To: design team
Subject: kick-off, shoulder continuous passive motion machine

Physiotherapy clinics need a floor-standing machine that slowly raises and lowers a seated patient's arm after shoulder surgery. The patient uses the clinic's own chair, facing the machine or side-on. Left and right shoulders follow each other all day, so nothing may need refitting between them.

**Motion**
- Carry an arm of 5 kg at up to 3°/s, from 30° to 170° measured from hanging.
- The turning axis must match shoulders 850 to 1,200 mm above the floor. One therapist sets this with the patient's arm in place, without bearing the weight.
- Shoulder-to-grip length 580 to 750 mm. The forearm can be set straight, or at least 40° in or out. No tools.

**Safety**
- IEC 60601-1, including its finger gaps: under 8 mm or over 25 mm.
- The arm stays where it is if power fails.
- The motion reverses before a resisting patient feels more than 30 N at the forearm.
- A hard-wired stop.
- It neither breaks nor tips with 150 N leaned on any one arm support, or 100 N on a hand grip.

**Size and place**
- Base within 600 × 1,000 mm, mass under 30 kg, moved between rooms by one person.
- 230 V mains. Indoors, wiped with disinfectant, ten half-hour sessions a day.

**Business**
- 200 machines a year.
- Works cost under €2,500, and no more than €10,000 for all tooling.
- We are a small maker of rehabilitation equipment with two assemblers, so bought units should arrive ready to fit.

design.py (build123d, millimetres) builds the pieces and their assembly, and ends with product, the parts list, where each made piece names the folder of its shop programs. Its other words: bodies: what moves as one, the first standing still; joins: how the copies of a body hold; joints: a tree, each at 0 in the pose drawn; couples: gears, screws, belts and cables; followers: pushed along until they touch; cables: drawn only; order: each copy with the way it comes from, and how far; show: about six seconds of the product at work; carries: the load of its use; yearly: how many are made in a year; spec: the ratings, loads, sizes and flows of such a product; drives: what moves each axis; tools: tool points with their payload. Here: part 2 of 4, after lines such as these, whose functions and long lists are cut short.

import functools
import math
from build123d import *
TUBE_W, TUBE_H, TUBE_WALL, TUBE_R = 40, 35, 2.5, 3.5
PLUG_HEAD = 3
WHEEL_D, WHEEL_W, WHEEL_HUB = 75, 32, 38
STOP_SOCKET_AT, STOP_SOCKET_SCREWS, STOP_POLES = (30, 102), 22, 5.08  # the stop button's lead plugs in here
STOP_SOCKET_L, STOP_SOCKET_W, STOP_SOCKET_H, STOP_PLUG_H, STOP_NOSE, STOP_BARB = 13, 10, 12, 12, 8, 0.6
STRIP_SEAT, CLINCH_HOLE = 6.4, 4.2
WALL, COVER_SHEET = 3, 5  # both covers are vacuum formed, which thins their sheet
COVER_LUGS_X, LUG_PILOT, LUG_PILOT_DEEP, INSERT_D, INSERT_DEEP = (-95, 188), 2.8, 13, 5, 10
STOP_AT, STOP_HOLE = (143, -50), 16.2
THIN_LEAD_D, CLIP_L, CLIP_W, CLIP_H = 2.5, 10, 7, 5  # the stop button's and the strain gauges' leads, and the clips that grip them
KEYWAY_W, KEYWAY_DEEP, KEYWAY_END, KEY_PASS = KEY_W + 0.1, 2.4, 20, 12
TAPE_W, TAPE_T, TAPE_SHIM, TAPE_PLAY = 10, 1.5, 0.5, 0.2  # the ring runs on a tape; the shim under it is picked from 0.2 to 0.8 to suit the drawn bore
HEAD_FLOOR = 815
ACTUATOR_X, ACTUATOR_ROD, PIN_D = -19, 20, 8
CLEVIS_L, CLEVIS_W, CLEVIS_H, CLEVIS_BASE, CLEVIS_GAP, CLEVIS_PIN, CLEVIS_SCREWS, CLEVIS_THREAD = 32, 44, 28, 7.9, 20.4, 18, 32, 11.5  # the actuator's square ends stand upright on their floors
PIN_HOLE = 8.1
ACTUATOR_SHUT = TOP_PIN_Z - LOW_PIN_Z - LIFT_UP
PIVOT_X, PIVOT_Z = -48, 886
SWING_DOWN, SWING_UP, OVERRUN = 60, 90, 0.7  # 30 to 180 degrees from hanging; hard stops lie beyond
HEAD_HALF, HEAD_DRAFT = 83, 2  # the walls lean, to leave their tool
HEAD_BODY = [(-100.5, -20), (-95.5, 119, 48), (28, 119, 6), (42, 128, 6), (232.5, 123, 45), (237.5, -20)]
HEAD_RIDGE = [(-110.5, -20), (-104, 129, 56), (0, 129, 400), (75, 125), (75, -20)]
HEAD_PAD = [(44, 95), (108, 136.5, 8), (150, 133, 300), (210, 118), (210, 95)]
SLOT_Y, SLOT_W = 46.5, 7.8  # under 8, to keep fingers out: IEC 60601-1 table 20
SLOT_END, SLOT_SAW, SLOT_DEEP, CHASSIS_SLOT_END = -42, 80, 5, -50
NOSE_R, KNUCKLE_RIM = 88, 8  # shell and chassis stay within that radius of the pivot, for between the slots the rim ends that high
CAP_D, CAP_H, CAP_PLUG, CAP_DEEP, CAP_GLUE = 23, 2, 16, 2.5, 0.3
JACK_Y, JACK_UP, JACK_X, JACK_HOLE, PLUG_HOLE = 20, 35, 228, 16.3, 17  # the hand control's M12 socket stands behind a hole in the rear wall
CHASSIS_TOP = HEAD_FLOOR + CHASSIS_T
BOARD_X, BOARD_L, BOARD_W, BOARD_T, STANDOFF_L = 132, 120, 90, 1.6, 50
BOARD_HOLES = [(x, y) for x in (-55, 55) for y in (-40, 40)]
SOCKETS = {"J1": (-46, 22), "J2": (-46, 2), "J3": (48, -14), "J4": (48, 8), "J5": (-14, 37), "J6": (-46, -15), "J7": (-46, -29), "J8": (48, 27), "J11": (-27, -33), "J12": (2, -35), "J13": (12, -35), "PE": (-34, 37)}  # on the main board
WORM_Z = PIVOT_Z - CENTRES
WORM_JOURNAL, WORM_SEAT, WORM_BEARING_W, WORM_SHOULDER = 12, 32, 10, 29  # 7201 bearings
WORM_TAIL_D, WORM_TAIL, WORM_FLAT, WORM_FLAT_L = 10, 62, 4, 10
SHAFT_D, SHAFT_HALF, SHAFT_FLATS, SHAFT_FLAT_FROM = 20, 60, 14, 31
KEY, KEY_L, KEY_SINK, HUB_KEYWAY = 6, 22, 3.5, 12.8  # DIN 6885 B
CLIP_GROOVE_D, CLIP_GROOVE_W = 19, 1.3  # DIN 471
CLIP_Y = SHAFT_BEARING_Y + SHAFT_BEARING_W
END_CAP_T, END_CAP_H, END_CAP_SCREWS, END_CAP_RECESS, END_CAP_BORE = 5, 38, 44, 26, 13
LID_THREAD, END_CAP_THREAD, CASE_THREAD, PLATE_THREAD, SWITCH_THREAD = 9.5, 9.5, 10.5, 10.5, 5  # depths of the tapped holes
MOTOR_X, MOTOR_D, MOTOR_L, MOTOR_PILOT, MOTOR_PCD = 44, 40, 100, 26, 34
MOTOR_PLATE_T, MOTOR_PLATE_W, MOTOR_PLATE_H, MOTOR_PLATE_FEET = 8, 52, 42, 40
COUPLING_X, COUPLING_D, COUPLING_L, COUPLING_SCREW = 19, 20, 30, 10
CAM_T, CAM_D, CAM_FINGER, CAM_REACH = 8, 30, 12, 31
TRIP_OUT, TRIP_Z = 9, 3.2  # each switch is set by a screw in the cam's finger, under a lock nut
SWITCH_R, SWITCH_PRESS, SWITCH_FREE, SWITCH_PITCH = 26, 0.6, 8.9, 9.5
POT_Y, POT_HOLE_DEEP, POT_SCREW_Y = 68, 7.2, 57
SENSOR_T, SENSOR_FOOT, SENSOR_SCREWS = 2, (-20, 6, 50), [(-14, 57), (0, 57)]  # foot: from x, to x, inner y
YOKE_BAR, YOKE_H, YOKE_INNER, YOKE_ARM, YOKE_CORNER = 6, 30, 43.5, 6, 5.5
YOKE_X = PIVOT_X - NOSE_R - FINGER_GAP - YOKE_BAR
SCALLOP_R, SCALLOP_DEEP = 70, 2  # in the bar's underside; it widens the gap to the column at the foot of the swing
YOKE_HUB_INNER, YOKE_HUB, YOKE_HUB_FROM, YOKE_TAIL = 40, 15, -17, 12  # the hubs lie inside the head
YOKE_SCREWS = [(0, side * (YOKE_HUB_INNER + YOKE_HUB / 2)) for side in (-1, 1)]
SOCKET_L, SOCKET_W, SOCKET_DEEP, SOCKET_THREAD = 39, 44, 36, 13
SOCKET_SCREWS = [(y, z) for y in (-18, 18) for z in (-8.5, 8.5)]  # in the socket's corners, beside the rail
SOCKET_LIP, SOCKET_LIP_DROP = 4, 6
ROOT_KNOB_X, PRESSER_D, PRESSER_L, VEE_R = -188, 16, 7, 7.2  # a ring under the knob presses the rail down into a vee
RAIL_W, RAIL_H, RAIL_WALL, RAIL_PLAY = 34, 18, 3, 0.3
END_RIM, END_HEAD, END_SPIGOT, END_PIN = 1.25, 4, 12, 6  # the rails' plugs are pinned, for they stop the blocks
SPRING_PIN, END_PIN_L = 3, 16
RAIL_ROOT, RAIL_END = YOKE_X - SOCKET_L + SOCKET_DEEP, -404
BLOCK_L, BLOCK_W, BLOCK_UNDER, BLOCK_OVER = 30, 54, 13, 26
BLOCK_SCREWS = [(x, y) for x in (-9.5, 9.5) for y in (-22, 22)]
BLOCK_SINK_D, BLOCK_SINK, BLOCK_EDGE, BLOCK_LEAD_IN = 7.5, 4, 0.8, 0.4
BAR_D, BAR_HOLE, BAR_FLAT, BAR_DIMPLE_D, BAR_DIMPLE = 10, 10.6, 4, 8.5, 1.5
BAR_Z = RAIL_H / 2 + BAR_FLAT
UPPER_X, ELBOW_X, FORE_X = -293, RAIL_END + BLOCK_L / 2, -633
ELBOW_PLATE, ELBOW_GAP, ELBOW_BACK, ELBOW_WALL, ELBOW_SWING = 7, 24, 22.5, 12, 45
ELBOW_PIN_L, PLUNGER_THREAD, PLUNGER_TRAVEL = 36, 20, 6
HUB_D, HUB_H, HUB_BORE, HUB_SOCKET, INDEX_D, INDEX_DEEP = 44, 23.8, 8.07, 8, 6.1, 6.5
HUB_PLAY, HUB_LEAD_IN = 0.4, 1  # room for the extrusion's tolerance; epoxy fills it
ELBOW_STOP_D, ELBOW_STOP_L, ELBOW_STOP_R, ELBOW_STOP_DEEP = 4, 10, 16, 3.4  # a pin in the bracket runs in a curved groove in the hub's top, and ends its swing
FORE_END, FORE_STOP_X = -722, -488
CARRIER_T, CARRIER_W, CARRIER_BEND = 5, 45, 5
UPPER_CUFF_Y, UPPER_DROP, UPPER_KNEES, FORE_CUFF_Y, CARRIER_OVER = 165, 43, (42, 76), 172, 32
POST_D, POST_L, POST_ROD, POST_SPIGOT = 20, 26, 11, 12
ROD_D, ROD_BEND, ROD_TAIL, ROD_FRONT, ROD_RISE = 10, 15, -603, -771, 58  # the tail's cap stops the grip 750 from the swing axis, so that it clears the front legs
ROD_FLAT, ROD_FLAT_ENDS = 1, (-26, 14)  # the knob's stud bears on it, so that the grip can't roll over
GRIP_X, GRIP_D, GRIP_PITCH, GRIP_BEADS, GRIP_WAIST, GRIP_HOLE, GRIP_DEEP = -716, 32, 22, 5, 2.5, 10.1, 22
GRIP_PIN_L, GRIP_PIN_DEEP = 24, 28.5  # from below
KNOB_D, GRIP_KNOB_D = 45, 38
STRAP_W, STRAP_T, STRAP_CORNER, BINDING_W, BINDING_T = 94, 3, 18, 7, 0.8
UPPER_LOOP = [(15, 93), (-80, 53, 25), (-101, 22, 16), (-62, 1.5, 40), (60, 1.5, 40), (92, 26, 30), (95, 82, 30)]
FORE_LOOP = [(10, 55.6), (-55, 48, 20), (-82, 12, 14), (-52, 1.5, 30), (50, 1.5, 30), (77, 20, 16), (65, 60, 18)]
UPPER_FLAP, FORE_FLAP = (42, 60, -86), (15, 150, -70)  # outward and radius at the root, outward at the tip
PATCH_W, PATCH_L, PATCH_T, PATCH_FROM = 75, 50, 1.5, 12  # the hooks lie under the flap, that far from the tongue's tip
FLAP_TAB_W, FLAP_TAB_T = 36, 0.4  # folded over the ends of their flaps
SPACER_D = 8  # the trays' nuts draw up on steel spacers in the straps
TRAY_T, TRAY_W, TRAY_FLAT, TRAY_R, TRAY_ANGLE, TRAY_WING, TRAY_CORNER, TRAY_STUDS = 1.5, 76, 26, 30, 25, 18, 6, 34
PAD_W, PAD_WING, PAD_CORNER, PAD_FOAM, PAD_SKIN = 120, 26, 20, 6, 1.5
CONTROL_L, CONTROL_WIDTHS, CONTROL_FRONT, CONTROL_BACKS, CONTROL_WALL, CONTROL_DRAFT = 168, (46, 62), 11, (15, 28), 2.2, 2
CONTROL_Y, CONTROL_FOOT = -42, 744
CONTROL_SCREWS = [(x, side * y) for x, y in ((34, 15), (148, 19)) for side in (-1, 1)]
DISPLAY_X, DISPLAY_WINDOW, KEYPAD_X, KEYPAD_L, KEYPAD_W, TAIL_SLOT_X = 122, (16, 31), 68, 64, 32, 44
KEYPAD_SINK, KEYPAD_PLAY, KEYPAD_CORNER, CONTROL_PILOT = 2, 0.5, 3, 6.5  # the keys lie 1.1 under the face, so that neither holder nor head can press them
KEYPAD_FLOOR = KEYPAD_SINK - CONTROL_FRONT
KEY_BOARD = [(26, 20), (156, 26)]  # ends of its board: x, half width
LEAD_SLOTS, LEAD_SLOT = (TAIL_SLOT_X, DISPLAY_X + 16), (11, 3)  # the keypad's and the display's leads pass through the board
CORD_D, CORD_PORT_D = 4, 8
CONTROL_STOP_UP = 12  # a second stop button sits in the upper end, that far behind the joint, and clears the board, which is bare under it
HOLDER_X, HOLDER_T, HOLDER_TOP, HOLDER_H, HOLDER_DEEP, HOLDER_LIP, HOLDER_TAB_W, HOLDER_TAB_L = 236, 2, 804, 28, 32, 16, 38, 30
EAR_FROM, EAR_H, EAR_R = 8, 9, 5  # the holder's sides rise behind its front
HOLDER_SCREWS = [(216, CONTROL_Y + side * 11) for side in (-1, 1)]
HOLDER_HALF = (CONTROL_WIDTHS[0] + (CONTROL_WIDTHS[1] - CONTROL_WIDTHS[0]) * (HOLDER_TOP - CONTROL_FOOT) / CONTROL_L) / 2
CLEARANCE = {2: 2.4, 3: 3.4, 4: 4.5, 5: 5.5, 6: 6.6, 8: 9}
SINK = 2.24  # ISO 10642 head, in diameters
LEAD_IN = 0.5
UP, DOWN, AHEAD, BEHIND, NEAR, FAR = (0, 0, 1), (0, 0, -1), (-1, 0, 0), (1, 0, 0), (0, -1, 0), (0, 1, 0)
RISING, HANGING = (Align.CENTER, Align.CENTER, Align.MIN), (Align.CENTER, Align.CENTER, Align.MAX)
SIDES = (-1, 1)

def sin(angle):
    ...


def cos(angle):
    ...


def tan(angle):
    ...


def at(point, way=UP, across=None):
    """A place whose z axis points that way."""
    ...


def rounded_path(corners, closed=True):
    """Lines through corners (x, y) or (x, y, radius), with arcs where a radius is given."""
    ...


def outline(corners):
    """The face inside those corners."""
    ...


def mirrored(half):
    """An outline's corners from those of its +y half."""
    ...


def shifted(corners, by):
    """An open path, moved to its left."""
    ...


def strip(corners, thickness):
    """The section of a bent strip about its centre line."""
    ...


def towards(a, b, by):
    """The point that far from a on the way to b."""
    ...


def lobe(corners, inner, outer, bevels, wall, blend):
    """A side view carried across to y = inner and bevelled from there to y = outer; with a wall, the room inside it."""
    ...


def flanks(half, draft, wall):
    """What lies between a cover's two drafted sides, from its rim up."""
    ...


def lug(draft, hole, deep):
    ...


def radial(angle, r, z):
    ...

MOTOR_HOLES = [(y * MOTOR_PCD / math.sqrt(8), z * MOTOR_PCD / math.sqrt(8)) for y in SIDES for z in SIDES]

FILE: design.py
def make_output_shaft():
    """Along z; keyway and flats face along x."""
    with BuildPart() as shaft:
        Cylinder(SHAFT_D / 2, 2 * SHAFT_HALF)
        chamfer(shaft.edges().filter_by(GeomType.CIRCLE), 1)
        with BuildSketch(Plane.XY.offset(CLIP_Y), Plane.XY.offset(-CLIP_Y - CLIP_GROOVE_W)):
            Circle(SHAFT_D)
            Circle(CLIP_GROOVE_D / 2, mode=Mode.SUBTRACT)
        extrude(amount=CLIP_GROOVE_W, mode=Mode.SUBTRACT)
        with Locations(*[(x * (SHAFT_FLATS + SHAFT_D) / 2, 0, z * (SHAFT_FLAT_FROM + SHAFT_D)) for x in SIDES for z in SIDES]):
            Box(SHAFT_D, SHAFT_D, 2 * SHAFT_D, mode=Mode.SUBTRACT)
        with BuildSketch(Plane.YZ.offset(SHAFT_D / 2 - KEY_SINK)):
            SlotCenterToCenter(KEY_L, KEY, rotation=90)
        extrude(amount=KEY, mode=Mode.SUBTRACT)
        with Locations(*[at((0, 0, y), BEHIND) for _, y in YOKE_SCREWS]):
            Hole(2.6)  # the yoke's bolts
        with Locations((0, 0, SHAFT_HALF)):
            Hole(3.05, POT_HOLE_DEEP)  # potentiometer shaft
        with Locations(at((-SHAFT_FLATS / 2, 0, POT_SCREW_Y), AHEAD)):
            Cylinder(1.5, SHAFT_FLATS / 2, align=HANGING, mode=Mode.SUBTRACT)  # M3
    return shaft.part


def make_cam():
    with BuildPart() as cam:
        with BuildSketch() as shape:
            Circle(CAM_D / 2)
            Rectangle(CAM_REACH, CAM_FINGER, align=(Align.MIN, Align.CENTER))
            fillet(shape.vertices().filter_by(lambda v: 0 < v.X < CAM_D / 2), 3.5)
            chamfer(shape.vertices().group_by(Axis.X)[-1], 1.5)
            Circle(SHAFT_D / 2 + 0.05, mode=Mode.SUBTRACT)
        extrude(amount=CAM_T)
        with Locations(at((0, CAM_D / 2, CAM_T / 2), FAR)):
            Cylinder(2, CAM_D / 2, align=HANGING, mode=Mode.SUBTRACT)  # M4
        with Locations(at((SWITCH_R, 0, TRIP_Z), FAR)):
            Hole(1.5)  # M3
    return cam.part


def make_motor_plate():
    """The motor's face lies on z = 0, its axis is z, and y is up."""
    floor = CHASSIS_TOP - WORM_Z
    with BuildPart() as plate:
        extrude(outline([(side * MOTOR_PLATE_W / 2, floor + up, r) for side, up, r in ((-1, 0, 1), (1, 0, 1), (1, MOTOR_PLATE_H, 12), (-1, MOTOR_PLATE_H, 12))]), -MOTOR_PLATE_T)
        Hole(MOTOR_PILOT / 2 + 0.05)
        with Locations(*MOTOR_HOLES):
            Hole(CLEARANCE[4] / 2)
        with Locations(*[at((side * MOTOR_PLATE_FEET / 2, floor, -MOTOR_PLATE_T / 2), NEAR) for side in SIDES]):
            Hole(2, PLATE_THREAD)  # M4
    return plate.part


def sensor_upright():
    """The potentiometer's bracket seen along the swing axis, from the chassis up."""
    x0, x1, _ = SENSOR_FOOT
    high = PIVOT_Z - CHASSIS_TOP
    with BuildSketch() as upright:
        add(outline([(x0, 0), (x1, 0), (x1, 18, 10), (PIVOT_X + 11, high + 13, 10), (PIVOT_X - 13, high + 13, 10), (PIVOT_X - 13, high - 9, 10), (x0, 12, 6)]))
        with Locations((PIVOT_X, high)):
            Circle(3.65, mode=Mode.SUBTRACT)
        with Locations((PIVOT_X + 7.8, high)):
            Circle(1.5, mode=Mode.SUBTRACT)  # locating tab
    return upright.sketch


SENSOR_LINE = [(SENSOR_FOOT[2], SENSOR_T / 2), (POT_Y - SENSOR_T / 2, SENSOR_T / 2, 1.5 * SENSOR_T), (POT_Y - SENSOR_T / 2, 90)]


def make_sensor_bracket():
    with BuildPart() as bracket:
        with BuildSketch(Plane.YZ):
            add(strip(SENSOR_LINE, SENSOR_T))
        extrude(amount=POT_Y, both=True)
        with BuildSketch(Plane.XZ):
            add(sensor_upright())
        extrude(amount=-2 * POT_Y, mode=Mode.INTERSECT)
        with Locations(*SENSOR_SCREWS):
            Hole(CLEARANCE[4] / 2, 2 * SENSOR_T)
    return bracket.part


@functools.cache
def head_skin(wall):
    """The head's outer body, or with a wall its room."""
    with BuildPart() as skin:
        add(lobe(HEAD_BODY, 61, 85, [23, 23, 23, 23, 23, 0], wall, 4))
        add(lobe(HEAD_RIDGE, 37, 44, [14, 14, 14, 0, 0], wall, 3.5))
        add(lobe(HEAD_PAD, 39, 49, [7, 12, 12, 0, 0], wall, 0))
        add(flanks(HEAD_HALF, HEAD_DRAFT, wall), mode=Mode.INTERSECT)
    return skin.part


def head_slots():
    """The yoke's two slots, which run out with the round of their saw."""
    high = HEAD_BODY[1][1] - SLOT_DEEP + SLOT_SAW / 2
    with BuildPart() as slots:
        with BuildSketch(*[Plane.XZ.offset(side * SLOT_Y) for side in SIDES]):
            with Locations((SLOT_END, high)):
                Circle(SLOT_SAW / 2)
                Rectangle(SLOT_SAW, high + 1, align=(Align.MAX, Align.MAX))
        extrude(amount=SLOT_W / 2, both=True)
    return slots.part


def cheek_seat(side):
    high = PIVOT_Z - HEAD_FLOOR
    return at((PIVOT_X, side * (HEAD_HALF - high * tan(HEAD_DRAFT)), high), (0, side * cos(HEAD_DRAFT), sin(HEAD_DRAFT)))


def plug_seat():
    (x0, z0, _), (x1, z1) = HEAD_BODY[-2:]
    lean = math.degrees(math.atan2(x1 - x0, z0 - z1))
    return at((x1 - (JACK_UP - z1) * tan(lean), JACK_Y, JACK_UP), (cos(lean), 0, sin(lean)))


def make_head_shell():
    with BuildPart() as shell:
        add(head_skin(0))
        add(head_skin(WALL), mode=Mode.SUBTRACT)
        add(head_slots(), mode=Mode.SUBTRACT)
        with Locations((PIVOT_X, 0)):
            Box(NOSE_R, 2 * SLOT_Y, KNUCKLE_RIM, align=(Align.MAX, Align.CENTER, Align.MIN), mode=Mode.SUBTRACT)
        with Locations(*[cheek_seat(side) for side in SIDES]):
            Hole(CAP_PLUG / 2, 2 * WALL)
        with Locations(plug_seat()):
            Hole(PLUG_HOLE / 2, 2 * WALL)
    return shell.part


def make_shell_lug():
    return lug(HEAD_DRAFT, INSERT_D, INSERT_DEEP)


def make_pivot_cap():
    with BuildPart() as cap:
        Cylinder(CAP_D / 2, CAP_H, align=RISING)
        fillet(cap.edges().sort_by(Axis.Z)[-1], 1.5)
        Cylinder(CAP_PLUG / 2 - 0.05, CAP_DEEP, align=HANGING)
        chamfer(cap.edges().sort_by(Axis.Z)[0], LEAD_IN)
    return cap.part


# ---- Arm


def make_yoke():
    """About the swing axis, which is y; each arm ends in a fork that a cross bolt draws onto the shaft's flats."""
    front, outer, hub = YOKE_X - PIVOT_X, YOKE_INNER + YOKE_ARM, YOKE_HUB_INNER + YOKE_HUB
    half = [(front, outer, 6), (YOKE_HUB_FROM - 10, outer, 12), (YOKE_HUB_FROM, hub, 3), (YOKE_TAIL, hub, 1), (YOKE_TAIL, YOKE_HUB_INNER, 1), (YOKE_HUB_FROM, YOKE_HUB_INNER, 3), (YOKE_HUB_FROM - 10, YOKE_INNER, 12), (front + YOKE_BAR, YOKE_INNER, YOKE_CORNER)]
    with BuildPart() as yoke:
        extrude(outline(mirrored(half)), YOKE_H / 2, both=True)
        with Locations((-SHAFT_D / 2, 0)):
            Box(2 * SHAFT_D, 3 * hub, SHAFT_FLATS + 0.04, align=(Align.MIN, Align.CENTER, Align.CENTER), mode=Mode.SUBTRACT)
        with Locations(*YOKE_SCREWS):
            Cylinder(CLEARANCE[5] / 2, YOKE_H, align=RISING, mode=Mode.SUBTRACT)
            Cylinder(2.5, YOKE_H, align=HANGING, mode=Mode.SUBTRACT)  # M5
        with BuildSketch(Plane.YZ.offset(front)):
            with Locations((0, SCALLOP_DEEP - YOKE_H / 2 - SCALLOP_R)):
                Circle(SCALLOP_R)
        extrude(amount=YOKE_BAR, mode=Mode.SUBTRACT)
        with Locations(*[at((front + YOKE_BAR, y, z), BEHIND) for y, z in SOCKET_SCREWS]):
            CounterSinkHole(CLEARANCE[5] / 2, 2.5 * SINK, YOKE_BAR, 90)
    return yoke.part


def rail_oval(more=0):
    with BuildSketch() as oval:
        SlotOverall(RAIL_W + more, RAIL_H + more)
    return oval.sketch


def rail_vee():
    """Clears the rail all round, but for two flanks at 45 degrees on which it seats."""
    wide, high = (RAIL_W + 2 * RAIL_PLAY) / 2, (RAIL_H + 2 * RAIL_PLAY) / 2
    apex = (RAIL_W - RAIL_H) / 2 + RAIL_H / 2 / sin(45)
    half = [(wide, high, RAIL_H / 2), (wide, wide - apex, VEE_R), (apex - high, -high, VEE_R)]
    return outline(half + [(-y, z, r) for y, z, r in half[::-1]])


def make_rail_socket():
    """Its back lies on x = 0, and it opens to -x."""
    with BuildPart() as socket:
        with BuildSketch(Plane.YZ):
            RectangleRounded(SOCKET_W, YOKE_H, 2)
        extrude(amount=-SOCKET_L)
        with BuildSketch(Plane.YZ.offset(-SOCKET_L)):
            with Locations((0, -SOCKET_LIP_DROP / 2)):
                RectangleRounded(SOCKET_W + 2, YOKE_H + SOCKET_LIP_DROP, 2)
        extrude(amount=SOCKET_LIP)
        with BuildSketch(Plane.YZ.offset(-SOCKET_L)):
            add(rail_vee())
        extrude(amount=SOCKET_DEEP, mode=Mode.SUBTRACT)
        chamfer(socket.faces().sort_by(Axis.X)[0].inner_wires()[0].edges(), LEAD_IN)
        with Locations(*[at((0, y, z), BEHIND) for y, z in SOCKET_SCREWS]):
            Hole(2.5, SOCKET_THREAD)  # M5
        with Locations((ROOT_KNOB_X - YOKE_X, 0)):
            Cylinder(PRESSER_D / 2 + 0.25, YOKE_H, align=RISING, mode=Mode.SUBTRACT)
            Cylinder(3, YOKE_H, align=HANGING, mode=Mode.SUBTRACT)  # M6
    return socket.part


def rail(x0, x1):
    with BuildPart() as tube:
        with BuildSketch(Plane.YZ.offset(x0)):
            add(rail_oval())
            add(rail_oval(-2 * RAIL_WALL), mode=Mode.SUBTRACT)
        extrude(amount=x1 - x0)
        with Locations((x0 + END_PIN, 0)):
            Hole(SPRING_PIN / 2)
    return tube.part


def make_rail_plug():
    """Its head lies on z = 0."""
    with BuildPart() as plug:
        extrude(rail_oval(2 * END_RIM), END_HEAD)
        chamfer(plug.faces().sort_by(Axis.Z)[-1].edges(), 1.5)
        extrude(rail_oval(-2 * RAIL_WALL - RAIL_PLAY), -END_SPIGOT)
        chamfer(plug.faces().sort_by(Axis.Z)[0].edges(), LEAD_IN)
        with Locations(at((0, 0, -END_PIN), FAR)):
            Hole(SPRING_PIN / 2)
    return plug.part


def make_upper_rail():
    """About the root knob's stud."""
    with BuildPart() as upper:
        add(rail(RAIL_END - ROOT_KNOB_X, RAIL_ROOT - ROOT_KNOB_X))
        Hole(CLEARANCE[6] / 2)
    return upper.part


def make_lower_rail():
    """About the elbow pin."""
    with BuildPart() as lower:
        add(rail(FORE_END - ELBOW_X, HUB_SOCKET))
        Hole(4.05)
        with Locations((FORE_STOP_X - ELBOW_X, 0)):
            Cylinder(1.5, RAIL_H, align=HANGING, mode=Mode.SUBTRACT)  # M3 for the end stop
    return lower.part


def make_block():
    """About the rail's axis, which is x."""
    with BuildPart() as block:
        with BuildSketch(Plane.YZ):
            with Locations((0, (BLOCK_OVER - BLOCK_UNDER) / 2)):
                RectangleRounded(BLOCK_W, BLOCK_OVER + BLOCK_UNDER, 1)
            add(rail_oval(RAIL_PLAY), mode=Mode.SUBTRACT)
        extrude(amount=BLOCK_L / 2, both=True)
        chamfer([edge for k in (0, -1) for edge in block.faces().sort_by(Axis.X)[k].outer_wire().edges()], BLOCK_EDGE)
        chamfer([edge for k in (0, -1) for edge in block.faces().sort_by(Axis.X)[k].inner_wires()[0].edges()], BLOCK_LEAD_IN)
        with Locations(at((0, 0, BAR_Z), NEAR)):
            Hole(BAR_HOLE / 2)
        with Locations((0, 0, BLOCK_OVER)):
            Cylinder(4, BLOCK_OVER - BAR_Z, align=HANGING, mode=Mode.SUBTRACT)  # M8
            with Locations(*BLOCK_SCREWS):
                CounterBoreHole(CLEARANCE[4] / 2, BLOCK_SINK_D / 2, BLOCK_SINK)
    return block.part


def make_pressure_bar():
    """Lies across the block along y, its flat on the rail; the knob's stud stands in its dimple."""
    with BuildPart() as bar:
        Cylinder(BAR_D / 2, BLOCK_W - 1, rotation=(90, 0, 0))
        with Locations((0, 0, -BAR_FLAT)):
            Box(BAR_D, BLOCK_W, BAR_D, align=HANGING, mode=Mode.SUBTRACT)
        with Locations((0, 0, BAR_D / 2)):
            Hole(BAR_DIMPLE_D / 2, BAR_DIMPLE)
    return bar.part


def make_elbow_bracket():
    """About the elbow pin, at the lower rail's height."""
    back, top = ELBOW_BACK + ELBOW_WALL, ELBOW_GAP / 2 + ELBOW_PLATE
    with BuildPart() as bracket:
        extrude(outline(mirrored([(-HUB_D / 2, BLOCK_W / 2, 14), (back, BLOCK_W / 2, 4)])), top, both=True)
        with Locations((ELBOW_BACK, 0)):
            Box(2 * HUB_D, 2 * BLOCK_W, ELBOW_GAP, align=(Align.MAX, Align.CENTER, Align.CENTER), mode=Mode.SUBTRACT)
        with BuildSketch(Plane.XY.offset(-top)):  # the lower jaw follows the hub
            Rectangle(2 * ELBOW_BACK + 2, 2 * BLOCK_W)
            add(outline(mirrored([(-HUB_D / 2, HUB_D / 2, HUB_D / 2), (ELBOW_BACK - 9, HUB_D / 2, 8), (ELBOW_BACK - 2, BLOCK_W / 2), (back, BLOCK_W / 2)])), mode=Mode.SUBTRACT)
        extrude(amount=ELBOW_PLATE, mode=Mode.SUBTRACT)
        with Locations((0, 0, top)):
            Hole(3.99, ELBOW_PIN_L + 0.6)  # reamed for the pin, which lies shut in under the block
            Hole(2)  # for a punch
        with Locations((ELBOW_STOP_R, 0, top)):
            Hole(ELBOW_STOP_D / 2 - 0.01, ELBOW_PLATE + 1)  # reamed for the stop pin
        with Locations(*BLOCK_SCREWS):
            Cylinder(2, top, align=RISING, mode=Mode.SUBTRACT)  # M4
        with Locations(at((back, 0, 0), BEHIND)):
            Hole(6, ELBOW_WALL)  # M12 x 1.5 for the index plunger
    return bracket.part


def arc_slot(r, half, width):
    """A round-ended slot along an arc about the origin, that many degrees to each side of +x."""
    w = width / 2
    on = lambda by, angle: Vector((r + by) * cos(angle), (r + by) * sin(angle))
    tip = lambda side: Vector(r * cos(half) - w * sin(half), side * (r * sin(half) + w * cos(half)))
    return Face(Wire([
        Edge.make_three_point_arc(on(w, -half), on(w, 0), on(w, half)),
        Edge.make_three_point_arc(on(w, half), tip(1), on(-w, half)),
        Edge.make_three_point_arc(on(-w, half), on(-w, 0), on(-w, -half)),
        Edge.make_three_point_arc(on(-w, -half), tip(-1), on(w, -half)),
    ]))


def make_elbow_hub():
    with BuildPart() as hub:
        Cylinder(HUB_D / 2, HUB_H)
        chamfer(hub.edges().filter_by(GeomType.CIRCLE), LEAD_IN)
        with BuildSketch(Plane.YZ.offset(HUB_SOCKET)):
            add(rail_oval(HUB_PLAY))
        extrude(amount=-HUB_D, mode=Mode.SUBTRACT)
        with BuildSketch(Plane.YZ.offset(HUB_LEAD_IN - HUB_D / 2)):
            add(rail_oval(HUB_PLAY))
        extrude(amount=HUB_LEAD_IN, dir=AHEAD, taper=-45, mode=Mode.SUBTRACT)
        Hole(HUB_BORE / 2)
        with BuildSketch(Plane.XY.offset(HUB_H / 2)):
            add(arc_slot(ELBOW_STOP_R, ELBOW_SWING + OVERRUN, ELBOW_STOP_D + 0.2))
        extrude(amount=-ELBOW_STOP_DEEP, mode=Mode.SUBTRACT)
        with Locations(*[radial(angle, HUB_D / 2, 0) for angle in (-ELBOW_SWING, 0, ELBOW_SWING)]):
            Hole(INDEX_D / 2, INDEX_DEEP)
    return hub.part


def tray_studs(y):
    return [(0, side * y + k * TRAY_STUDS / 2) for side in SIDES for k in SIDES]


UPPER_CARRIER = [(side * y, z, r) for side in SIDES for y, z, r in ((UPPER_CUFF_Y + CARRIER_OVER, -UPPER_DROP - CARRIER_T / 2, 0), (UPPER_KNEES[1], -UPPER_DROP - CARRIER_T / 2, CARRIER_BEND + CARRIER_T / 2), (UPPER_KNEES[0], -CARRIER_T / 2, CARRIER_BEND + CARRIER_T / 2))[::-side]]


def make_upper_carrier():
    with BuildPart() as carrier:
        with BuildSketch(Plane.YZ):
            add(strip(UPPER_CARRIER, CARRIER_T))
        extrude(amount=CARRIER_W / 2, both=True)
        with BuildSketch():
            RectangleRounded(CARRIER_W, 2 * (UPPER_CUFF_Y + CARRIER_OVER), 8)
        extrude(amount=-2 * UPPER_DROP, mode=Mode.INTERSECT)
        with Locations(*BLOCK_SCREWS):
            Hole(2)  # M4
        with Locations(*tray_studs(UPPER_CUFF_Y)):
            Hole(CLEARANCE[5] / 2)
    return carrier.part


def fore_carrier_blank():
    with BuildSketch() as blank:
        RectangleRounded(CARRIER_W, 2 * (FORE_CUFF_Y + CARRIER_OVER), 8)
        with Locations(*tray_studs(FORE_CUFF_Y)):
            Circle(CLEARANCE[5] / 2, mode=Mode.SUBTRACT)
        with GridLocations(0, 2 * FORE_CUFF_Y, 1, 2):
            Circle(POST_SPIGOT / 2 + 0.1, mode=Mode.SUBTRACT)
    return blank.sketch


def make_forearm_carrier():
    with BuildPart() as carrier:
        extrude(fore_carrier_blank(), -CARRIER_T)
        with Locations(*BLOCK_SCREWS):
            Hole(2)  # M4
    return carrier.part


def make_rod_post():
    """Hangs from z = 0, plug-welded in the carrier by its spigot; the rod passes along x."""
    with BuildPart() as post:
        Cylinder(POST_D / 2, POST_L, align=HANGING)
        chamfer(post.edges().sort_by(Axis.Z)[0], LEAD_IN)
        Cylinder(POST_SPIGOT / 2, CARRIER_T, align=RISING)
        chamfer(post.edges().sort_by(Axis.Z)[-1], 2)
        with Locations((0, 0, -POST_ROD)):
            Cylinder(3, POST_L, align=HANGING, mode=Mode.SUBTRACT)  # M6
        with Locations(at((0, 0, -POST_ROD), BEHIND)):
            Hole(ROD_D / 2 + 0.1)
    return post.part


ROD_LINE = [(ROD_TAIL - FORE_X, 0), (ROD_FRONT - FORE_X, 0, ROD_BEND), (ROD_FRONT - FORE_X, ROD_RISE, ROD_BEND), (GRIP_X - GRIP_D / 2 + GRIP_DEEP - FORE_X, ROD_RISE)]


def make_grip_rod():
    with BuildPart() as rod:
        with BuildSketch(Plane.YZ.offset(ROD_LINE[0][0])):
            Circle(ROD_D / 2)
        sweep(path=Plane.XZ * rounded_path(ROD_LINE, closed=False))
        with Locations((ROD_FLAT_ENDS[0], 0, ROD_FLAT - ROD_D / 2)):
            Box(ROD_FLAT_ENDS[1] - ROD_FLAT_ENDS[0], ROD_D, ROD_D, align=(Align.MIN, Align.CENTER, Align.MAX), mode=Mode.SUBTRACT)
        with Locations((GRIP_X - FORE_X, 0, ROD_RISE + ROD_D)):
            Hole(SPRING_PIN / 2, 2 * ROD_D)
    return rod.part


def make_grip():
    """Five beads along z."""
    r, waist = GRIP_D / 2, math.degrees(math.asin(GRIP_PITCH / GRIP_D))
    with BuildPart() as grip:
        with BuildSketch(Plane.XZ) as beads:
            with GridLocations(0, GRIP_PITCH, 1, GRIP_BEADS):
                Circle(r)
            fillet(beads.vertices().filter_by(lambda v: abs(abs(v.X) - r * cos(waist)) < 0.01), GRIP_WAIST)
            Rectangle(GRIP_D, 2 * GRIP_BEADS * GRIP_PITCH, align=(Align.MIN, Align.CENTER), mode=Mode.INTERSECT)
        revolve(axis=Axis.Z)
        with Locations(at((-r, 0, 0), AHEAD)):
            Hole(GRIP_HOLE / 2, GRIP_DEEP)
        with Locations(at((0, r, 0), FAR)):
            Hole(SPRING_PIN / 2, GRIP_PIN_DEEP)
    return grip.part


# ---- Cuffs, each about the middle of its seat, with y outward


def over_tongue(loop, y, lift):
    """The height at y of a line that runs that far above the strap's inner end."""
    (y0, z0), (y1, z1, _) = loop[:2]
    slope = (z0 - z1) / (y0 - y1)
    return z0 + slope * (y - y0) + lift * math.hypot(1, slope)


def lapped(loop, root, radius, tip):
    lap = STRAP_T + 2 * PATCH_T
    return [*loop, (root, over_tongue(loop, root, lap), radius), (tip, over_tongue(loop, tip, lap))]


def face_seat(a, b, along, lift):
    """A place that far from a on a straight of a strap, lifted off its outer face."""
    return Pos(0, *towards(a, b, along)) * Rot(math.degrees(math.atan2(a[1] - b[1], a[0] - b[0])), 0, 0) * Pos(0, 0, STRAP_T / 2 + lift)


UPPER_STRAP, FORE_STRAP = lapped(UPPER_LOOP, *UPPER_FLAP), lapped(FORE_LOOP, *FORE_FLAP)


def make_patch(length, thickness):
    with BuildPart() as patch:
        Box(PATCH_W, length, thickness, align=RISING)
    return patch.part


def make_loop_field(loop, end):
    """Loop tape on a strap's outer face, from its tongue round to y = end."""
    (y0, z0, _), (y1, z1, _) = loop[2:4]
    line = [towards(loop[0], loop[1], PATCH_FROM), *loop[1:3], (end, z0 + (z1 - z0) * (end - y0) / (y1 - y0))]
    with BuildPart() as tape:
        with BuildSketch(Plane.YZ):
            add(strip(shifted(line, -(STRAP_T + PATCH_T) / 2), PATCH_T))
        extrude(amount=PATCH_W / 2, both=True)
    return tape.part


def belt(line, thickness, more=0):
    """A strap with round corners, grown all round its edge by more."""
    half, corner = STRAP_W / 2 + more, STRAP_CORNER + more
    ends = [(tip, towards(tip, before, STRAP_CORNER + 1)) for tip, before in (line[:2], line[:-3:-1])]
    with BuildPart() as body:
        with BuildSketch(Plane.YZ):
            add(strip([ends[0][1], *line[1:-1], ends[1][1]], thickness))
        extrude(amount=half, both=True)
        for tip, root in ends:
            with BuildSketch(Plane((0, *root), x_dir=(1, 0, 0), z_dir=(0, root[1] - tip[1], tip[0] - root[0]))):
                add(outline([(-half, 0), (half, 0), (half, corner + 1, corner), (-half, corner + 1, corner)]))
            extrude(amount=thickness / 2, both=True)
    return body.part

def cuff_strap(line):
    with BuildPart() as strap:
        add(belt(line, STRAP_T))
        with GridLocations(0, TRAY_STUDS, 1, 2):
            Hole(SPACER_D / 2 + 0.1, 2 * STRAP_T)
    return strap.part


def bindings(line):
    """Tape folded over a strap's edge, all round."""
    with BuildPart() as tape:
        add(belt(line, STRAP_T + 2 * BINDING_T, BINDING_T))
        add(belt(line, STRAP_T + 3 * BINDING_T, -BINDING_W), mode=Mode.SUBTRACT)
        add(belt(line, STRAP_T), mode=Mode.SUBTRACT)
    return tape.part


def make_upper_strap():
    return cuff_strap(UPPER_STRAP)


def make_forearm_strap():
    return cuff_strap(FORE_STRAP)


def make_upper_binding():
    return bindings(UPPER_STRAP)


def make_forearm_binding():
    return bindings(FORE_STRAP)


def make_flap_tab():
    """Folded over the binding at a strap's end, which lies at y = 0."""
    with BuildPart() as tab:
        with Locations((0, -BINDING_W)):
            for more, mode in ((BINDING_T + FLAP_TAB_T, Mode.ADD), (BINDING_T, Mode.SUBTRACT)):
                Box(FLAP_TAB_W, BINDING_W + more, STRAP_T + 2 * more, align=(Align.CENTER, Align.MIN, Align.CENTER), mode=mode)
    return tab.part


def trough(lift, thickness, width, wing, corner):
    """A layer of the cuff's trough, whose underside lies lift above the tray's."""
    r = TRAY_R + TRAY_T - lift - thickness / 2
    knee, z = TRAY_FLAT + r * tan(TRAY_ANGLE / 2), lift + thickness / 2
    root = (knee + r * tan(TRAY_ANGLE / 2) * cos(TRAY_ANGLE), z + r * tan(TRAY_ANGLE / 2) * sin(TRAY_ANGLE))
    with BuildPart() as layer:
        with BuildSketch(Plane.YZ):
            add(strip([(-root[0], root[1]), (-knee, z, r), (knee, z, r), root], thickness))
        extrude(amount=width / 2, both=True)
        for side in SIDES:
            with BuildSketch(Plane((0, side * root[0], root[1]), x_dir=(side, 0, 0), z_dir=(0, -side * sin(TRAY_ANGLE), cos(TRAY_ANGLE)))):
                add(outline([(-width / 2, 0), (width / 2, 0), (width / 2, wing, corner), (-width / 2, wing, corner)]))
            extrude(amount=thickness / 2, both=True)
    return layer.part


def make_tray():
    with BuildPart() as tray:
        add(trough(0, TRAY_T, TRAY_W, TRAY_WING, TRAY_CORNER))
        with GridLocations(0, TRAY_STUDS, 1, 2):
            Hole(2.5)  # clinch studs
    return tray.part


def make_pad_foam():
    return trough(TRAY_T, PAD_FOAM, PAD_W, PAD_WING, PAD_CORNER)


def make_pad_skin():
    return trough(TRAY_T + PAD_FOAM, PAD_SKIN, PAD_W, PAD_WING, PAD_CORNER)


def make_pad_binding():
    thick = PAD_FOAM + PAD_SKIN
    with BuildPart() as tape:
        for lift, thickness, more, mode in ((TRAY_T - BINDING_T, thick + 2 * BINDING_T, BINDING_T, Mode.ADD), (TRAY_T, thick, 0, Mode.SUBTRACT), (0, 2 * thick, -BINDING_W, Mode.SUBTRACT)):
            add(trough(lift, thickness, PAD_W + 2 * more, PAD_WING + more, PAD_CORNER + more), mode=mode)
    return tape.part


# ---- Hand control


@functools.cache
def control_skin(side, wall):
    """The front (-1) or back (1) half's outer body, or with a wall its room."""
    low, high = CONTROL_BACKS if side > 0 else (CONTROL_FRONT, CONTROL_FRONT)
    plan = lambda inset: mirrored([(inset, CONTROL_WIDTHS[0] / 2 - inset, 16 - inset), (CONTROL_L - inset, CONTROL_WIDTHS[1] / 2 - inset, 13 - inset)])
    with BuildPart() as skin:
        add(Solid.make_loft([Pos(0, 0, side * z) * rounded_path(plan(wall + z * tan(CONTROL_DRAFT))) for z in (0, 2 * high)], ruled=True))
        split(bisect_by=Plane((0, 0, side * (low - wall)), z_dir=((low - high) / CONTROL_L, 0, side)), keep=Keep.BOTTOM)
        crown = skin.faces().filter_by(GeomType.PLANE).sort_by(Axis.Z)[-(side > 0)]
        fillet(crown.edges(), (5 if side > 0 else 4) - wall)
    return skin.part


@functools.cache
def control_bosses(side):
    with BuildPart() as bosses:
        with Locations(*[at((x, y, BOARD_T * (side > 0)), (0, 0, side)) for x, y in CONTROL_SCREWS]):
            Cone(*((4.4, 4.9) if side > 0 else (3, 3.5)), 30, align=RISING)
            if side < 0:
                Cone(1.2, 1.1, CONTROL_PILOT, align=RISING, mode=Mode.SUBTRACT)
        add(control_skin(side, CONTROL_WALL / 2), mode=Mode.INTERSECT)
    return bosses.part


def control_wells():
    """The back's screw heads lie deep in its bosses."""
    with BuildPart() as wells:
        with Locations(*[(x, y, BOARD_T + 2) for x, y in CONTROL_SCREWS]):
            Cone(3, 3.5, 30, align=RISING)
    return wells.part


def keypad_well(wall):
    """The recess in which the keypad lies, or with a wall the pad behind it."""
    more = KEYPAD_PLAY + wall
    with BuildPart() as well:
        with BuildSketch(Plane.XY.offset(-CONTROL_FRONT)):
            with Locations((KEYPAD_X, 0)):
                RectangleRounded(KEYPAD_L + 2 * more, KEYPAD_W + 2 * more, KEYPAD_CORNER + more)
        extrude(amount=KEYPAD_SINK + wall)
    return well.part


CONTROL_STOP_SEAT = at((CONTROL_L - CONTROL_STOP_UP * tan(CONTROL_DRAFT), 0, CONTROL_STOP_UP), (cos(CONTROL_DRAFT), 0, sin(CONTROL_DRAFT)))


def control_openings(side):
    """Screw wells and the stop button's hole in the back, window, recess and slot for the keypad in the front, and the notch for the cord's bush in both."""
    with BuildPart() as openings:
        Cylinder(CORD_PORT_D / 2, 4 * CONTROL_WALL, rotation=(0, 90, 0))
        if side > 0:
            with Locations(*[(x, y, BOARD_T) for x, y in CONTROL_SCREWS]):
                Cylinder(1.6, 4, align=RISING)
            add(control_wells())
            with Locations(CONTROL_STOP_SEAT):
                Cylinder(STOP_HOLE / 2, 4 * CONTROL_WALL)
        else:
            with Locations((DISPLAY_X, 0, -CONTROL_FRONT)):
                Box(*DISPLAY_WINDOW, 2 * CONTROL_WALL + 0.2)
            add(keypad_well(0))
            with Locations((TAIL_SLOT_X, 0, KEYPAD_FLOOR)):
                Box(2, 18, 2 * CONTROL_WALL + 0.2)
    return openings.part


def control_shell(side):
    with BuildPart() as shell:
        add(control_skin(side, 0))
        add(control_skin(side, CONTROL_WALL), mode=Mode.SUBTRACT)
        if side < 0:
            add(keypad_well(CONTROL_WALL))
        add(control_bosses(side))
        add(control_openings(side), mode=Mode.SUBTRACT)
    return shell.part


def make_control_front():
    return control_shell(-1)


def make_control_back():
    return control_shell(1)


HOLDER_BEND = 1.5 * HOLDER_T  # centre-line radius
HOLDER_LINE = [(x, side * y, r) for side in SIDES for x, y, r in ((HOLDER_DEEP + 1.5 * HOLDER_T, HOLDER_HALF - HOLDER_LIP, 0), (HOLDER_DEEP + 1.5 * HOLDER_T, HOLDER_HALF + HOLDER_T / 2, HOLDER_BEND), (HOLDER_T / 2, HOLDER_HALF + HOLDER_T / 2, HOLDER_BEND))[::-side]]
HOLDER_TAB = [(HOLDER_T / 2, -EAR_H), (HOLDER_T / 2, HEAD_FLOOR - HOLDER_TOP - HOLDER_T / 2, HOLDER_BEND), (-HOLDER_TAB_L, HEAD_FLOOR - HOLDER_TOP - HOLDER_T / 2)]


def ear_notch(start, end):
    """What is cut from the band's top edge, from start to an ear's front at end."""
    way = math.copysign(EAR_R + 1, end - start)
    return outline([(start, -EAR_H), (end, -EAR_H), (end, 0, EAR_R), (end + way, 0), (end + way, 1), (start, 1)])


def make_holder():
    """A band in which the tapered hand control wedges, open behind for the cord; its ears' top edges lie on z = 0."""
    with BuildPart() as holder:
        extrude(strip(HOLDER_LINE, HOLDER_T), -HOLDER_H)
        with BuildSketch(Plane.XZ):
            add(ear_notch(0, EAR_FROM))
        extrude(amount=2 * HOLDER_HALF, both=True, mode=Mode.SUBTRACT)
        with BuildSketch(Plane.XZ):
            add(strip(HOLDER_TAB, HOLDER_T))
        extrude(amount=HOLDER_TAB_W / 2, both=True)
        with Locations(*[(x - HOLDER_X, y - CONTROL_Y) for x, y in HOLDER_SCREWS]):
            Hole(CLEARANCE[4] / 2)
    return holder.part


def make_main_board():
    with BuildPart() as board:
        with BuildSketch():
            Rectangle(BOARD_L, BOARD_W)
            with Locations(*BOARD_HOLES):
                Circle(1.6, mode=Mode.SUBTRACT)
            with Locations(SOCKETS["PE"]):
                Circle(0.8, mode=Mode.SUBTRACT)
        extrude(amount=BOARD_T)
    return board.part


def make_key_board():
    with BuildPart() as board:
        extrude(outline(mirrored(KEY_BOARD)), BOARD_T)
        with Locations(*CONTROL_SCREWS):
            Hole(1.6)
        with BuildSketch():
            with Locations(*[(x, 0) for x in LEAD_SLOTS]):
                SlotOverall(*LEAD_SLOT, rotation=90)
        extrude(amount=BOARD_T, mode=Mode.SUBTRACT)
    return board.part


# ---- Standard parts

HEX_KEY = {2: 1.5, 2.5: 2, 3: 2.5, 4: 3, 5: 4, 6: 5, 8: 6}


def hexagon(across_flats, z0, z1):
    with BuildPart() as prism:
        with BuildSketch(Plane.XY.offset(z0)):
            RegularPolygon(across_flats / 2, 6, major_radius=False)
        extrude(amount=z1 - z0)
    return prism.part


def make_ring(bore, outside, height):
    with BuildPart() as ring:
        Cylinder(outside / 2, height, align=RISING)
        Hole(bore / 2)
    return ring.part


def make_guide_tape(bore, thickness):
    """Its ends leave the key's way free."""
    with BuildPart() as tape:
        Cylinder(bore / 2 + thickness, TAPE_W)
        Hole(bore / 2)
        Box(bore, KEY_PASS, TAPE_W, align=(Align.MIN, Align.CENTER, Align.CENTER), mode=Mode.SUBTRACT)
    return tape.part


def make_outer_ring(bore, shoulder, outside, width):
    """A bearing's outer ring with its balls, and its seals a little below its faces."""
    with BuildPart() as ring:
        add(make_ring(bore, outside, width))
        with Locations(at((0, 0, 0), DOWN), (0, 0, width)):
            Hole(shoulder / 2, 0.4)
    return ring.part


def make_angular_inner():
    """7201 B; its high shoulder lies at z = 0, against the worm's neck."""
    with BuildPart() as ring:
        Cylinder(9.2, WORM_BEARING_W, align=RISING)
        Cylinder(10.1, 3, align=RISING)
        Hole(WORM_JOURNAL / 2)
    return ring.part


def make_angular_outer():
    with BuildPart() as ring:
        add(make_outer_ring(18.6, END_CAP_RECESS, WORM_SEAT, WORM_BEARING_W))
        Cylinder(10.2, 3.02, align=RISING, mode=Mode.SUBTRACT)
    return ring.part


@functools.cache
def make_cap_screw(d, length):
    """ISO 4762"""
    with BuildPart() as screw:
        Cylinder({2: 3.8, 2.5: 4.5, 3: 5.5, 4: 7, 5: 8.5, 6: 10, 8: 13}[d] / 2, d, align=RISING)
        chamfer(screw.edges().sort_by(Axis.Z)[-1], d / 12)
        Cylinder(d / 2, length, align=HANGING)
        add(hexagon(HEX_KEY[d], 0.45 * d, d), mode=Mode.SUBTRACT)
    return screw.part


@functools.cache
def make_sunk_screw(d, length):
    """ISO 10642"""
    with BuildPart() as screw:
        Cone(d / 2, d * SINK / 2, d * (SINK - 1) / 2, align=HANGING)
        Cylinder(d / 2, length, align=HANGING)
        add(hexagon(0.62 * d, -0.44 * d, 0), mode=Mode.SUBTRACT)
    return screw.part


@functools.cache
def make_button_screw(d, length):
    """ISO 7380"""
    with BuildPart() as screw:
        Cylinder(0.95 * d, 0.55 * d, align=RISING)
        fillet(screw.edges().sort_by(Axis.Z)[-1], 0.48 * d)
        Cylinder(d / 2, length, align=HANGING)
        add(hexagon(0.62 * d, 0.22 * d, d), mode=Mode.SUBTRACT)
    return screw.part


def make_tapping_screw(d, length):
    with BuildPart() as screw:
        Cylinder(0.95 * d, 0.83 * d, align=RISING)
        fillet(screw.edges().sort_by(Axis.Z)[-1], 0.35 * d)
        Cylinder(d / 2, length - 0.8 * d, align=HANGING)
        with Locations((0, 0, -length)):
            Cone(0.1 * d, d / 2, 0.8 * d, align=RISING)
    return screw.part


def make_set_screw(d, length):
    """ISO 4026"""
    with BuildPart() as screw:
        Cylinder(d / 2, length, align=HANGING)
        chamfer(screw.edges().sort_by(Axis.Z)[0], 0.12 * d)
        add(hexagon(d / 2, -2.3, 0), mode=Mode.SUBTRACT)
    return screw.part


def make_nut(d, across_flats, height):
    with BuildPart() as nut:
        add(hexagon(across_flats, 0, height))
        Hole(d / 2)
    return nut.part


def make_dome_nut():
    """DIN 1587 M8"""
    with BuildPart() as nut:
        Cylinder(6.15, 16, align=RISING)
        fillet(nut.edges().sort_by(Axis.Z)[-1], 5.9)
        add(hexagon(13, 0, 6.4))
        Cylinder(4, 9.6, align=RISING, mode=Mode.SUBTRACT)
    return nut.part


def make_clinch_nut():
    """M2.5; its shank lies in the sheet, below z = 0."""
    with BuildPart() as nut:
        Cylinder(3.15, 1.5, align=RISING)
        Cylinder(CLINCH_HOLE / 2, 0.9, align=HANGING)
        Hole(1.25)
    return nut.part


def make_insert():
    """Heat-set, M4 x 8"""
    with BuildPart() as insert:
        Cylinder(INSERT_D / 2, 8, align=HANGING)
        Hole(2)
    return insert.part


def make_hex_bolt(d, length, across_flats, head):
    """ISO 4017"""
    with BuildPart() as bolt:
        add(hexagon(across_flats, 0, head))
        Cylinder(d / 2, length, align=HANGING)
    return bolt.part


def make_pin(d, length, lead):
    with BuildPart() as pin:
        Cylinder(d / 2, length, align=RISING)
        chamfer(pin.edges().filter_by(GeomType.CIRCLE), lead)
    return pin.part


def make_clevis_pin():
    with BuildPart() as pin:
        Cylinder(6, 2.5, align=RISING)
        Cylinder(PIN_D / 2, CLEVIS_W + 3.5, align=HANGING)
        chamfer(pin.edges().sort_by(Axis.Z)[0], LEAD_IN)
        with Locations((0, 0, -CLEVIS_W - 1.05)):
            add(make_ring(7, 10, 0.95), mode=Mode.SUBTRACT)
    return pin.part


def make_e_clip():
    """DIN 6799 7"""
    with BuildPart() as clip:
        add(make_ring(7, 14, 0.9))
        Box(10, 5.8, 3, align=(Align.MIN, Align.CENTER, Align.CENTER), mode=Mode.SUBTRACT)
    return clip.part


def make_circlip():
    """DIN 471 20 x 1.2"""
    with BuildPart() as ring:
        with BuildSketch():
            with Locations((0, 0.5)):
                Circle(11.6)
            with Locations((-3.8, -5.7), (3.8, -5.7)):
                Rectangle(4, 13.5, align=(Align.CENTER, Align.MAX))
            Circle(13.5, mode=Mode.INTERSECT)
            Circle(CLIP_GROOVE_D / 2, mode=Mode.SUBTRACT)
            Rectangle(3.6, 18, align=(Align.CENTER, Align.MAX), mode=Mode.SUBTRACT)
            with Locations((-3.8, -10.9), (3.8, -10.9)):
                Circle(1, mode=Mode.SUBTRACT)
        extrude(amount=1.2)
    return ring.part


def make_key():
    with BuildPart() as key:
        Box(KEY_L, KEY, KEY, align=RISING)
    return key.part


def make_spacer(d, across_flats, length):
    """Hexagon spacer, tapped at both ends."""
    with BuildPart() as spacer:
        add(hexagon(across_flats, 0, length))
        with Locations(at((0, 0, 0), DOWN), (0, 0, length)):
            Hole(d / 2, 8)
    return spacer.part


def make_foot():
    """Stands on z = 0."""
    with BuildPart() as foot:
        with BuildSketch(Plane.XZ):
            add(outline([(0, 0), (22, 0), (22, 3), (24, 3), (24, 11, 2), (19, 11), (19, 14.5, 2), (10, 16), (0, 16)]))
        revolve(axis=Axis.Z)
        add(hexagon(16, 16, 23))
        Cylinder(5, 66, align=RISING)
    return foot.part


def make_tube_plug():
    with BuildPart() as plug:
        with BuildSketch():
            RectangleRounded(TUBE_W, TUBE_H, TUBE_R)
        extrude(amount=PLUG_HEAD)
        fillet(plug.faces().sort_by(Axis.Z)[-1].edges(), 1.2)
        with BuildSketch():
            RectangleRounded(TUBE_W - 2 * TUBE_WALL, TUBE_H - 2 * TUBE_WALL, TUBE_R - TUBE_WALL)
            Rectangle(TUBE_W - 2 * TUBE_WALL - 4, TUBE_H - 2 * TUBE_WALL - 4, mode=Mode.SUBTRACT)
        extrude(amount=-13)
    return plug.part


def make_spring_pin(length):
    """ISO 8752, as it sits in its hole."""
    with BuildPart() as pin:
        Cylinder(SPRING_PIN / 2, length, align=HANGING)
        chamfer(pin.edges().filter_by(GeomType.CIRCLE), 0.6, 0.3)
        Hole(SPRING_PIN / 2 - 0.6)
        Box(0.36, SPRING_PIN, length, align=(Align.CENTER, Align.MAX, Align.MAX), mode=Mode.SUBTRACT)
    return pin.part


def make_rod_tip():
    with BuildPart() as tip:
        with Locations((0, 0, 2)):
            Cylinder(ROD_D / 2 + 1.5, 14, align=HANGING)
        fillet(tip.edges().sort_by(Axis.Z)[-1], 2.5)
        Cylinder(ROD_D / 2 - 0.045, 12, align=HANGING, mode=Mode.SUBTRACT)
    return tip.part


def make_wheel():
    with BuildPart() as wheel:
        Cylinder(WHEEL_D / 2, WHEEL_W)
        fillet(wheel.edges().filter_by(GeomType.CIRCLE), 5)
        with Locations(*[at((0, 0, side * (WHEEL_W / 2 - 4)), (0, 0, side)) for side in SIDES]):
            Cylinder(26, 4, align=RISING, mode=Mode.SUBTRACT)
        Cylinder(13, WHEEL_HUB)
        Hole(6.1)
    return wheel.part


@functools.cache
def make_knob(d, stud):
    """Six-lobed knob; its hub's face lies on z = 0."""
    height, hub = 0.56 * d, 0.26 * d
    with BuildPart() as knob:
        with BuildSketch(Plane.XY.offset(hub)) as lobes:
            Circle(d / 2)
            with PolarLocations(0.6 * d, 6):
                Circle(0.17 * d, mode=Mode.SUBTRACT)
            fillet(lobes.vertices(), 0.07 * d)
        extrude(amount=height - hub)
        with Locations((0, 0, height - 1.2 * d)):
            Sphere(1.2 * d, rotation=(0, 90, 0), mode=Mode.INTERSECT)
        Cone(0.19 * d, 0.22 * d, hub, align=RISING)
        Cylinder(stud / 2, hub, align=RISING, mode=Mode.SUBTRACT)
    return knob.part


def make_knob_stud(d, size, length):
    with BuildPart() as stud:
        with Locations((0, 0, -length)):
            Cylinder(size / 2, length + 0.26 * d, align=RISING)
        chamfer(stud.edges().sort_by(Axis.Z)[0], 0.6)
    return stud.part


def make_root_knob():
    with BuildPart() as knob:
        add(make_knob(KNOB_D, 6))
        add(make_knob_stud(KNOB_D, 6, ROOT_STUD))
    return knob.part


def make_plunger_body():
    with BuildPart() as body:
        Cylinder(6, PLUNGER_THREAD, align=HANGING)
        add(hexagon(14, 0, 7))
        Hole(3.03)
    return body.part


def make_plunger_pin():
    tip = -PLUNGER_THREAD - PLUNGER_TRAVEL
    with BuildPart() as pin:
        with BuildSketch(Plane.XZ):
            add(outline([(0, tip), (2.5, tip), (3, tip + 0.5), (3, 7), (7.7, 7), (7.7, 18, 4), (12.5, 22, 1.5), (12.5, 31, 5), (0, 31)]))
        revolve(axis=Axis.Z)
    return pin.part


def make_actuator_housing():
    """The rear pin lies along y at the origin; the rod points to +z, the motor lies at -x."""
    top = ACTUATOR_SHUT - 18
    with BuildPart() as housing:
        with BuildSketch(Plane.XY.offset(14)):
            with Locations((-19, 0)):
                SlotCenterToCenter(38, 44)
        extrude(amount=30)
        fillet(housing.edges().group_by(Axis.Z)[0] + housing.edges().group_by(Axis.Z)[-1], 2.5)
        with Locations((0, 0, -ACTUATOR_ROD / 2)):
            Box(ACTUATOR_ROD, ACTUATOR_ROD, ACTUATOR_ROD / 2 + 16, align=RISING)
        chamfer(housing.edges().group_by(Axis.Z)[0].filter_by(Axis.X), 1)
        Cylinder(PIN_HOLE / 2, ACTUATOR_ROD, rotation=(90, 0, 0), mode=Mode.SUBTRACT)
        with Locations((-38, 0, 44)):
            Cylinder(17, 58, align=RISING)  # motor
        with Locations((0, 0, 44)):
            Cylinder(16.5, top - 44, align=RISING)
        with Locations((0, 0, top)):
            Cylinder(18, 14, align=HANGING)  # cap with the wiper
            Cylinder(ACTUATOR_ROD / 2 + 0.15, top - 42, align=HANGING, mode=Mode.SUBTRACT)
    return housing.part


def make_actuator_rod():
    """The front pin lies at the origin."""
    with BuildPart() as rod:
        with Locations((0, 0, ACTUATOR_ROD / 2)):
            Cylinder(ACTUATOR_ROD / 2, ACTUATOR_SHUT + ACTUATOR_ROD / 2 - 42, align=HANGING)
        Box(ACTUATOR_ROD, ACTUATOR_ROD, ACTUATOR_ROD)
        chamfer(rod.edges().group_by(Axis.Z)[-1].filter_by(Axis.X), 1)
        Cylinder(PIN_HOLE / 2, 2 * ACTUATOR_ROD, rotation=(90, 0, 0), mode=Mode.SUBTRACT)
    return rod.part


def make_gear_motor():
    """Its face lies on z = 0, the shaft points to +z."""
    with BuildPart() as motor:
        Cylinder(MOTOR_D / 2, MOTOR_L, align=HANGING)
        chamfer(motor.edges().filter_by(GeomType.CIRCLE), 0.5)
        with Locations((0, 0, -40)):
            add(make_ring(MOTOR_D - 1, MOTOR_D + 1, 0.8), mode=Mode.SUBTRACT)  # joint of gearhead and motor
        Cylinder(MOTOR_PILOT / 2, 2.5, align=RISING)
        with Locations((0, 0, -MOTOR_L)):
            Box(12, 22, 4, align=HANGING)  # plug for the phases and Hall sensors
        with Locations(*MOTOR_HOLES):
            Cylinder(2, 8, align=HANGING, mode=Mode.SUBTRACT)
        Cylinder(4.1, 14, mode=Mode.SUBTRACT)
    return motor.part


def make_motor_shaft():
    with BuildPart() as shaft:
        with Locations((0, 0, -7)):
            Cylinder(4, 27, align=RISING)
        with Locations((7, 0, 5)):
            Box(8, 8, 15, align=RISING, mode=Mode.SUBTRACT)
    return shaft.part


def make_coupling():
    """10 bore towards -z, 8 bore towards +z, a set screw on +x for each."""
    with BuildPart() as coupling:
        Cylinder(COUPLING_D / 2, COUPLING_L)
        chamfer(coupling.edges().filter_by(GeomType.CIRCLE), LEAD_IN)
        Hole(4)
        Cylinder(WORM_TAIL_D / 2, COUPLING_L, align=HANGING, mode=Mode.SUBTRACT)
        with Locations(*[at((0, 0, side * COUPLING_SCREW), BEHIND) for side in SIDES]):
            Cylinder(2, COUPLING_D, align=RISING, mode=Mode.SUBTRACT)
    return coupling.part


def make_limit_switch():
    with BuildPart() as case:
        with Locations((0, 2.2, 0)):
            Box(19.8, 10.2, 6.4, align=RISING)
        with GridLocations(SWITCH_PITCH, 0, 2, 1):
            Hole(1.175)
        with Locations(*[(x, -6.1, 3.2) for x in (-8, 0.8, 8)]):
            Box(0.5, 6.4, 3.2)  # terminals
        with Locations(at((-2.5, 7.3, 3.2), FAR)):
            Hole(1.05, 2.2)
    return case.part


def make_switch_plunger():
    with BuildPart() as plunger:
        with Locations(at((-2.5, SWITCH_FREE, 3.2), FAR)):
            Cylinder(1, 2.8, align=HANGING)
    return plunger.part


def make_pot_body():
    """Seats on z = 0, with its shaft to +z and its lugs to -y."""
    with BuildPart() as body:
        Cylinder(8.25, 8.5, align=HANGING)
        with Locations((0, -6.25, -2.6)):
            Box(14, 12.5, 1.4)
        with Locations(*[(x, -8.75, -3.55) for x in (-5, 0, 5)]):
            Box(2.2, 17.5, 0.5)
        Cylinder(3.5, 7, align=RISING)
        with Locations((7.8, 0, 0.5)):
            Box(0.9, 2.4, 2)
        with Locations((0, 0, -1.5)):
            Cylinder(3.06, 9, align=RISING, mode=Mode.SUBTRACT)
    return body.part


def make_pot_shaft():
    with BuildPart() as shaft:
        with Locations((0, 0, -1.4)):
            Cylinder(3, 16.4, align=RISING)
        with Locations((0, 6.5, 8)):
            Box(10, 10, 7, align=RISING, mode=Mode.SUBTRACT)
    return shaft.part


def make_stop_body():
    with BuildPart() as body:
        Cylinder(10, 7, align=RISING)
        fillet(body.edges().sort_by(Axis.Z)[-1], 1.2)
        Cylinder(8, 9.5, align=HANGING)
        with Locations((0, 0, 7)):
            Hole(6.7, 5)
    return body.part


def make_stop_head():
    with BuildPart() as head:
        with BuildSketch(Plane.XZ):
            add(outline([(0, 6), (6.55, 6), (6.55, 11.5), (11, 11.5), (11.5, 19), (15, 20, 1), (15, 27, 4), (0, 28)]))
        revolve(axis=Axis.Z)
    return head.part


def make_stop_contacts():
    with BuildPart() as contacts:
        with Locations((0, 0, -9.5)):
            Box(20, 18, 18.5, align=HANGING)
        with Locations((0, 0, -28)):
            with GridLocations(8.8, 13, 2, 2):
                Box(2.8, 0.5, 6, align=HANGING)
    return contacts.part


def keyed_nose(play):
    """The stop plug's section; one cut corner lets it in one way only."""
    x, y = STOP_SOCKET_L / 2 - 1.5 + play, STOP_SOCKET_W / 2 - 2 + play
    return outline([(-x, -y), (x, -y), (x, y - 2), (x - 2, y), (-x, y)])


def make_stop_socket():
    """Stands on z = 0; its wires leave at +y, and its catch lies at -y."""
    wall, catch = -STOP_SOCKET_W / 2, STOP_SOCKET_H - 4
    with BuildPart() as socket:
        with BuildSketch():
            SlotCenterToCenter(STOP_SOCKET_SCREWS, 7)
        extrude(amount=STRIP_SEAT)
        Box(STOP_SOCKET_L, STOP_SOCKET_W, STOP_SOCKET_H, align=RISING)
        with GridLocations(STOP_SOCKET_SCREWS, 0, 2, 1):
            Hole(1.35)
        with BuildSketch(Plane.XY.offset(STOP_SOCKET_H)):
            add(keyed_nose(0.1))
        extrude(amount=-STOP_NOSE - 0.5, mode=Mode.SUBTRACT)
        with BuildSketch(Plane.YZ):
            add(outline([(wall, catch), (wall - STOP_BARB - 0.1, catch), (wall, catch + 2.5)]))
        extrude(amount=2, both=True)
    return socket.part


def make_stop_plug():
    """Its shoulder lies on z = 0, and its latch hangs at -y."""
    wall, catch = -STOP_SOCKET_W / 2, -4.1
    inner, outer = wall - STOP_BARB - 0.2, wall - STOP_BARB - 1.2
    with BuildPart() as plug:
        Box(STOP_SOCKET_L, STOP_SOCKET_W, STOP_PLUG_H, align=RISING)
        extrude(keyed_nose(0), -STOP_NOSE)
        chamfer(plug.faces().sort_by(Axis.Z)[0].edges(), LEAD_IN)
        with BuildSketch(Plane.YZ):
            add(outline([(wall, STOP_PLUG_H), (outer, STOP_PLUG_H), (outer, catch - 2), (inner, catch - 2), (wall - 0.1, catch), (inner, catch), (inner, STOP_PLUG_H - 2), (wall, STOP_PLUG_H - 2)]))
        extrude(amount=2, both=True)
    return plug.part


def make_lead_clip():
    """Sticks on z = 0; the lead passes along x."""
    with BuildPart() as clip:
        Box(CLIP_L, CLIP_W, 1, align=RISING)
        Box(CLIP_L / 2, CLIP_H, CLIP_H, align=RISING)
        with Locations(at((0, 0, CLIP_H / 2), BEHIND)):
            Hole(THIN_LEAD_D / 2)
        with Locations((0, 0, CLIP_H / 2)):
            Box(CLIP_L, THIN_LEAD_D / 2, CLIP_H, align=RISING, mode=Mode.SUBTRACT)
    return clip.part
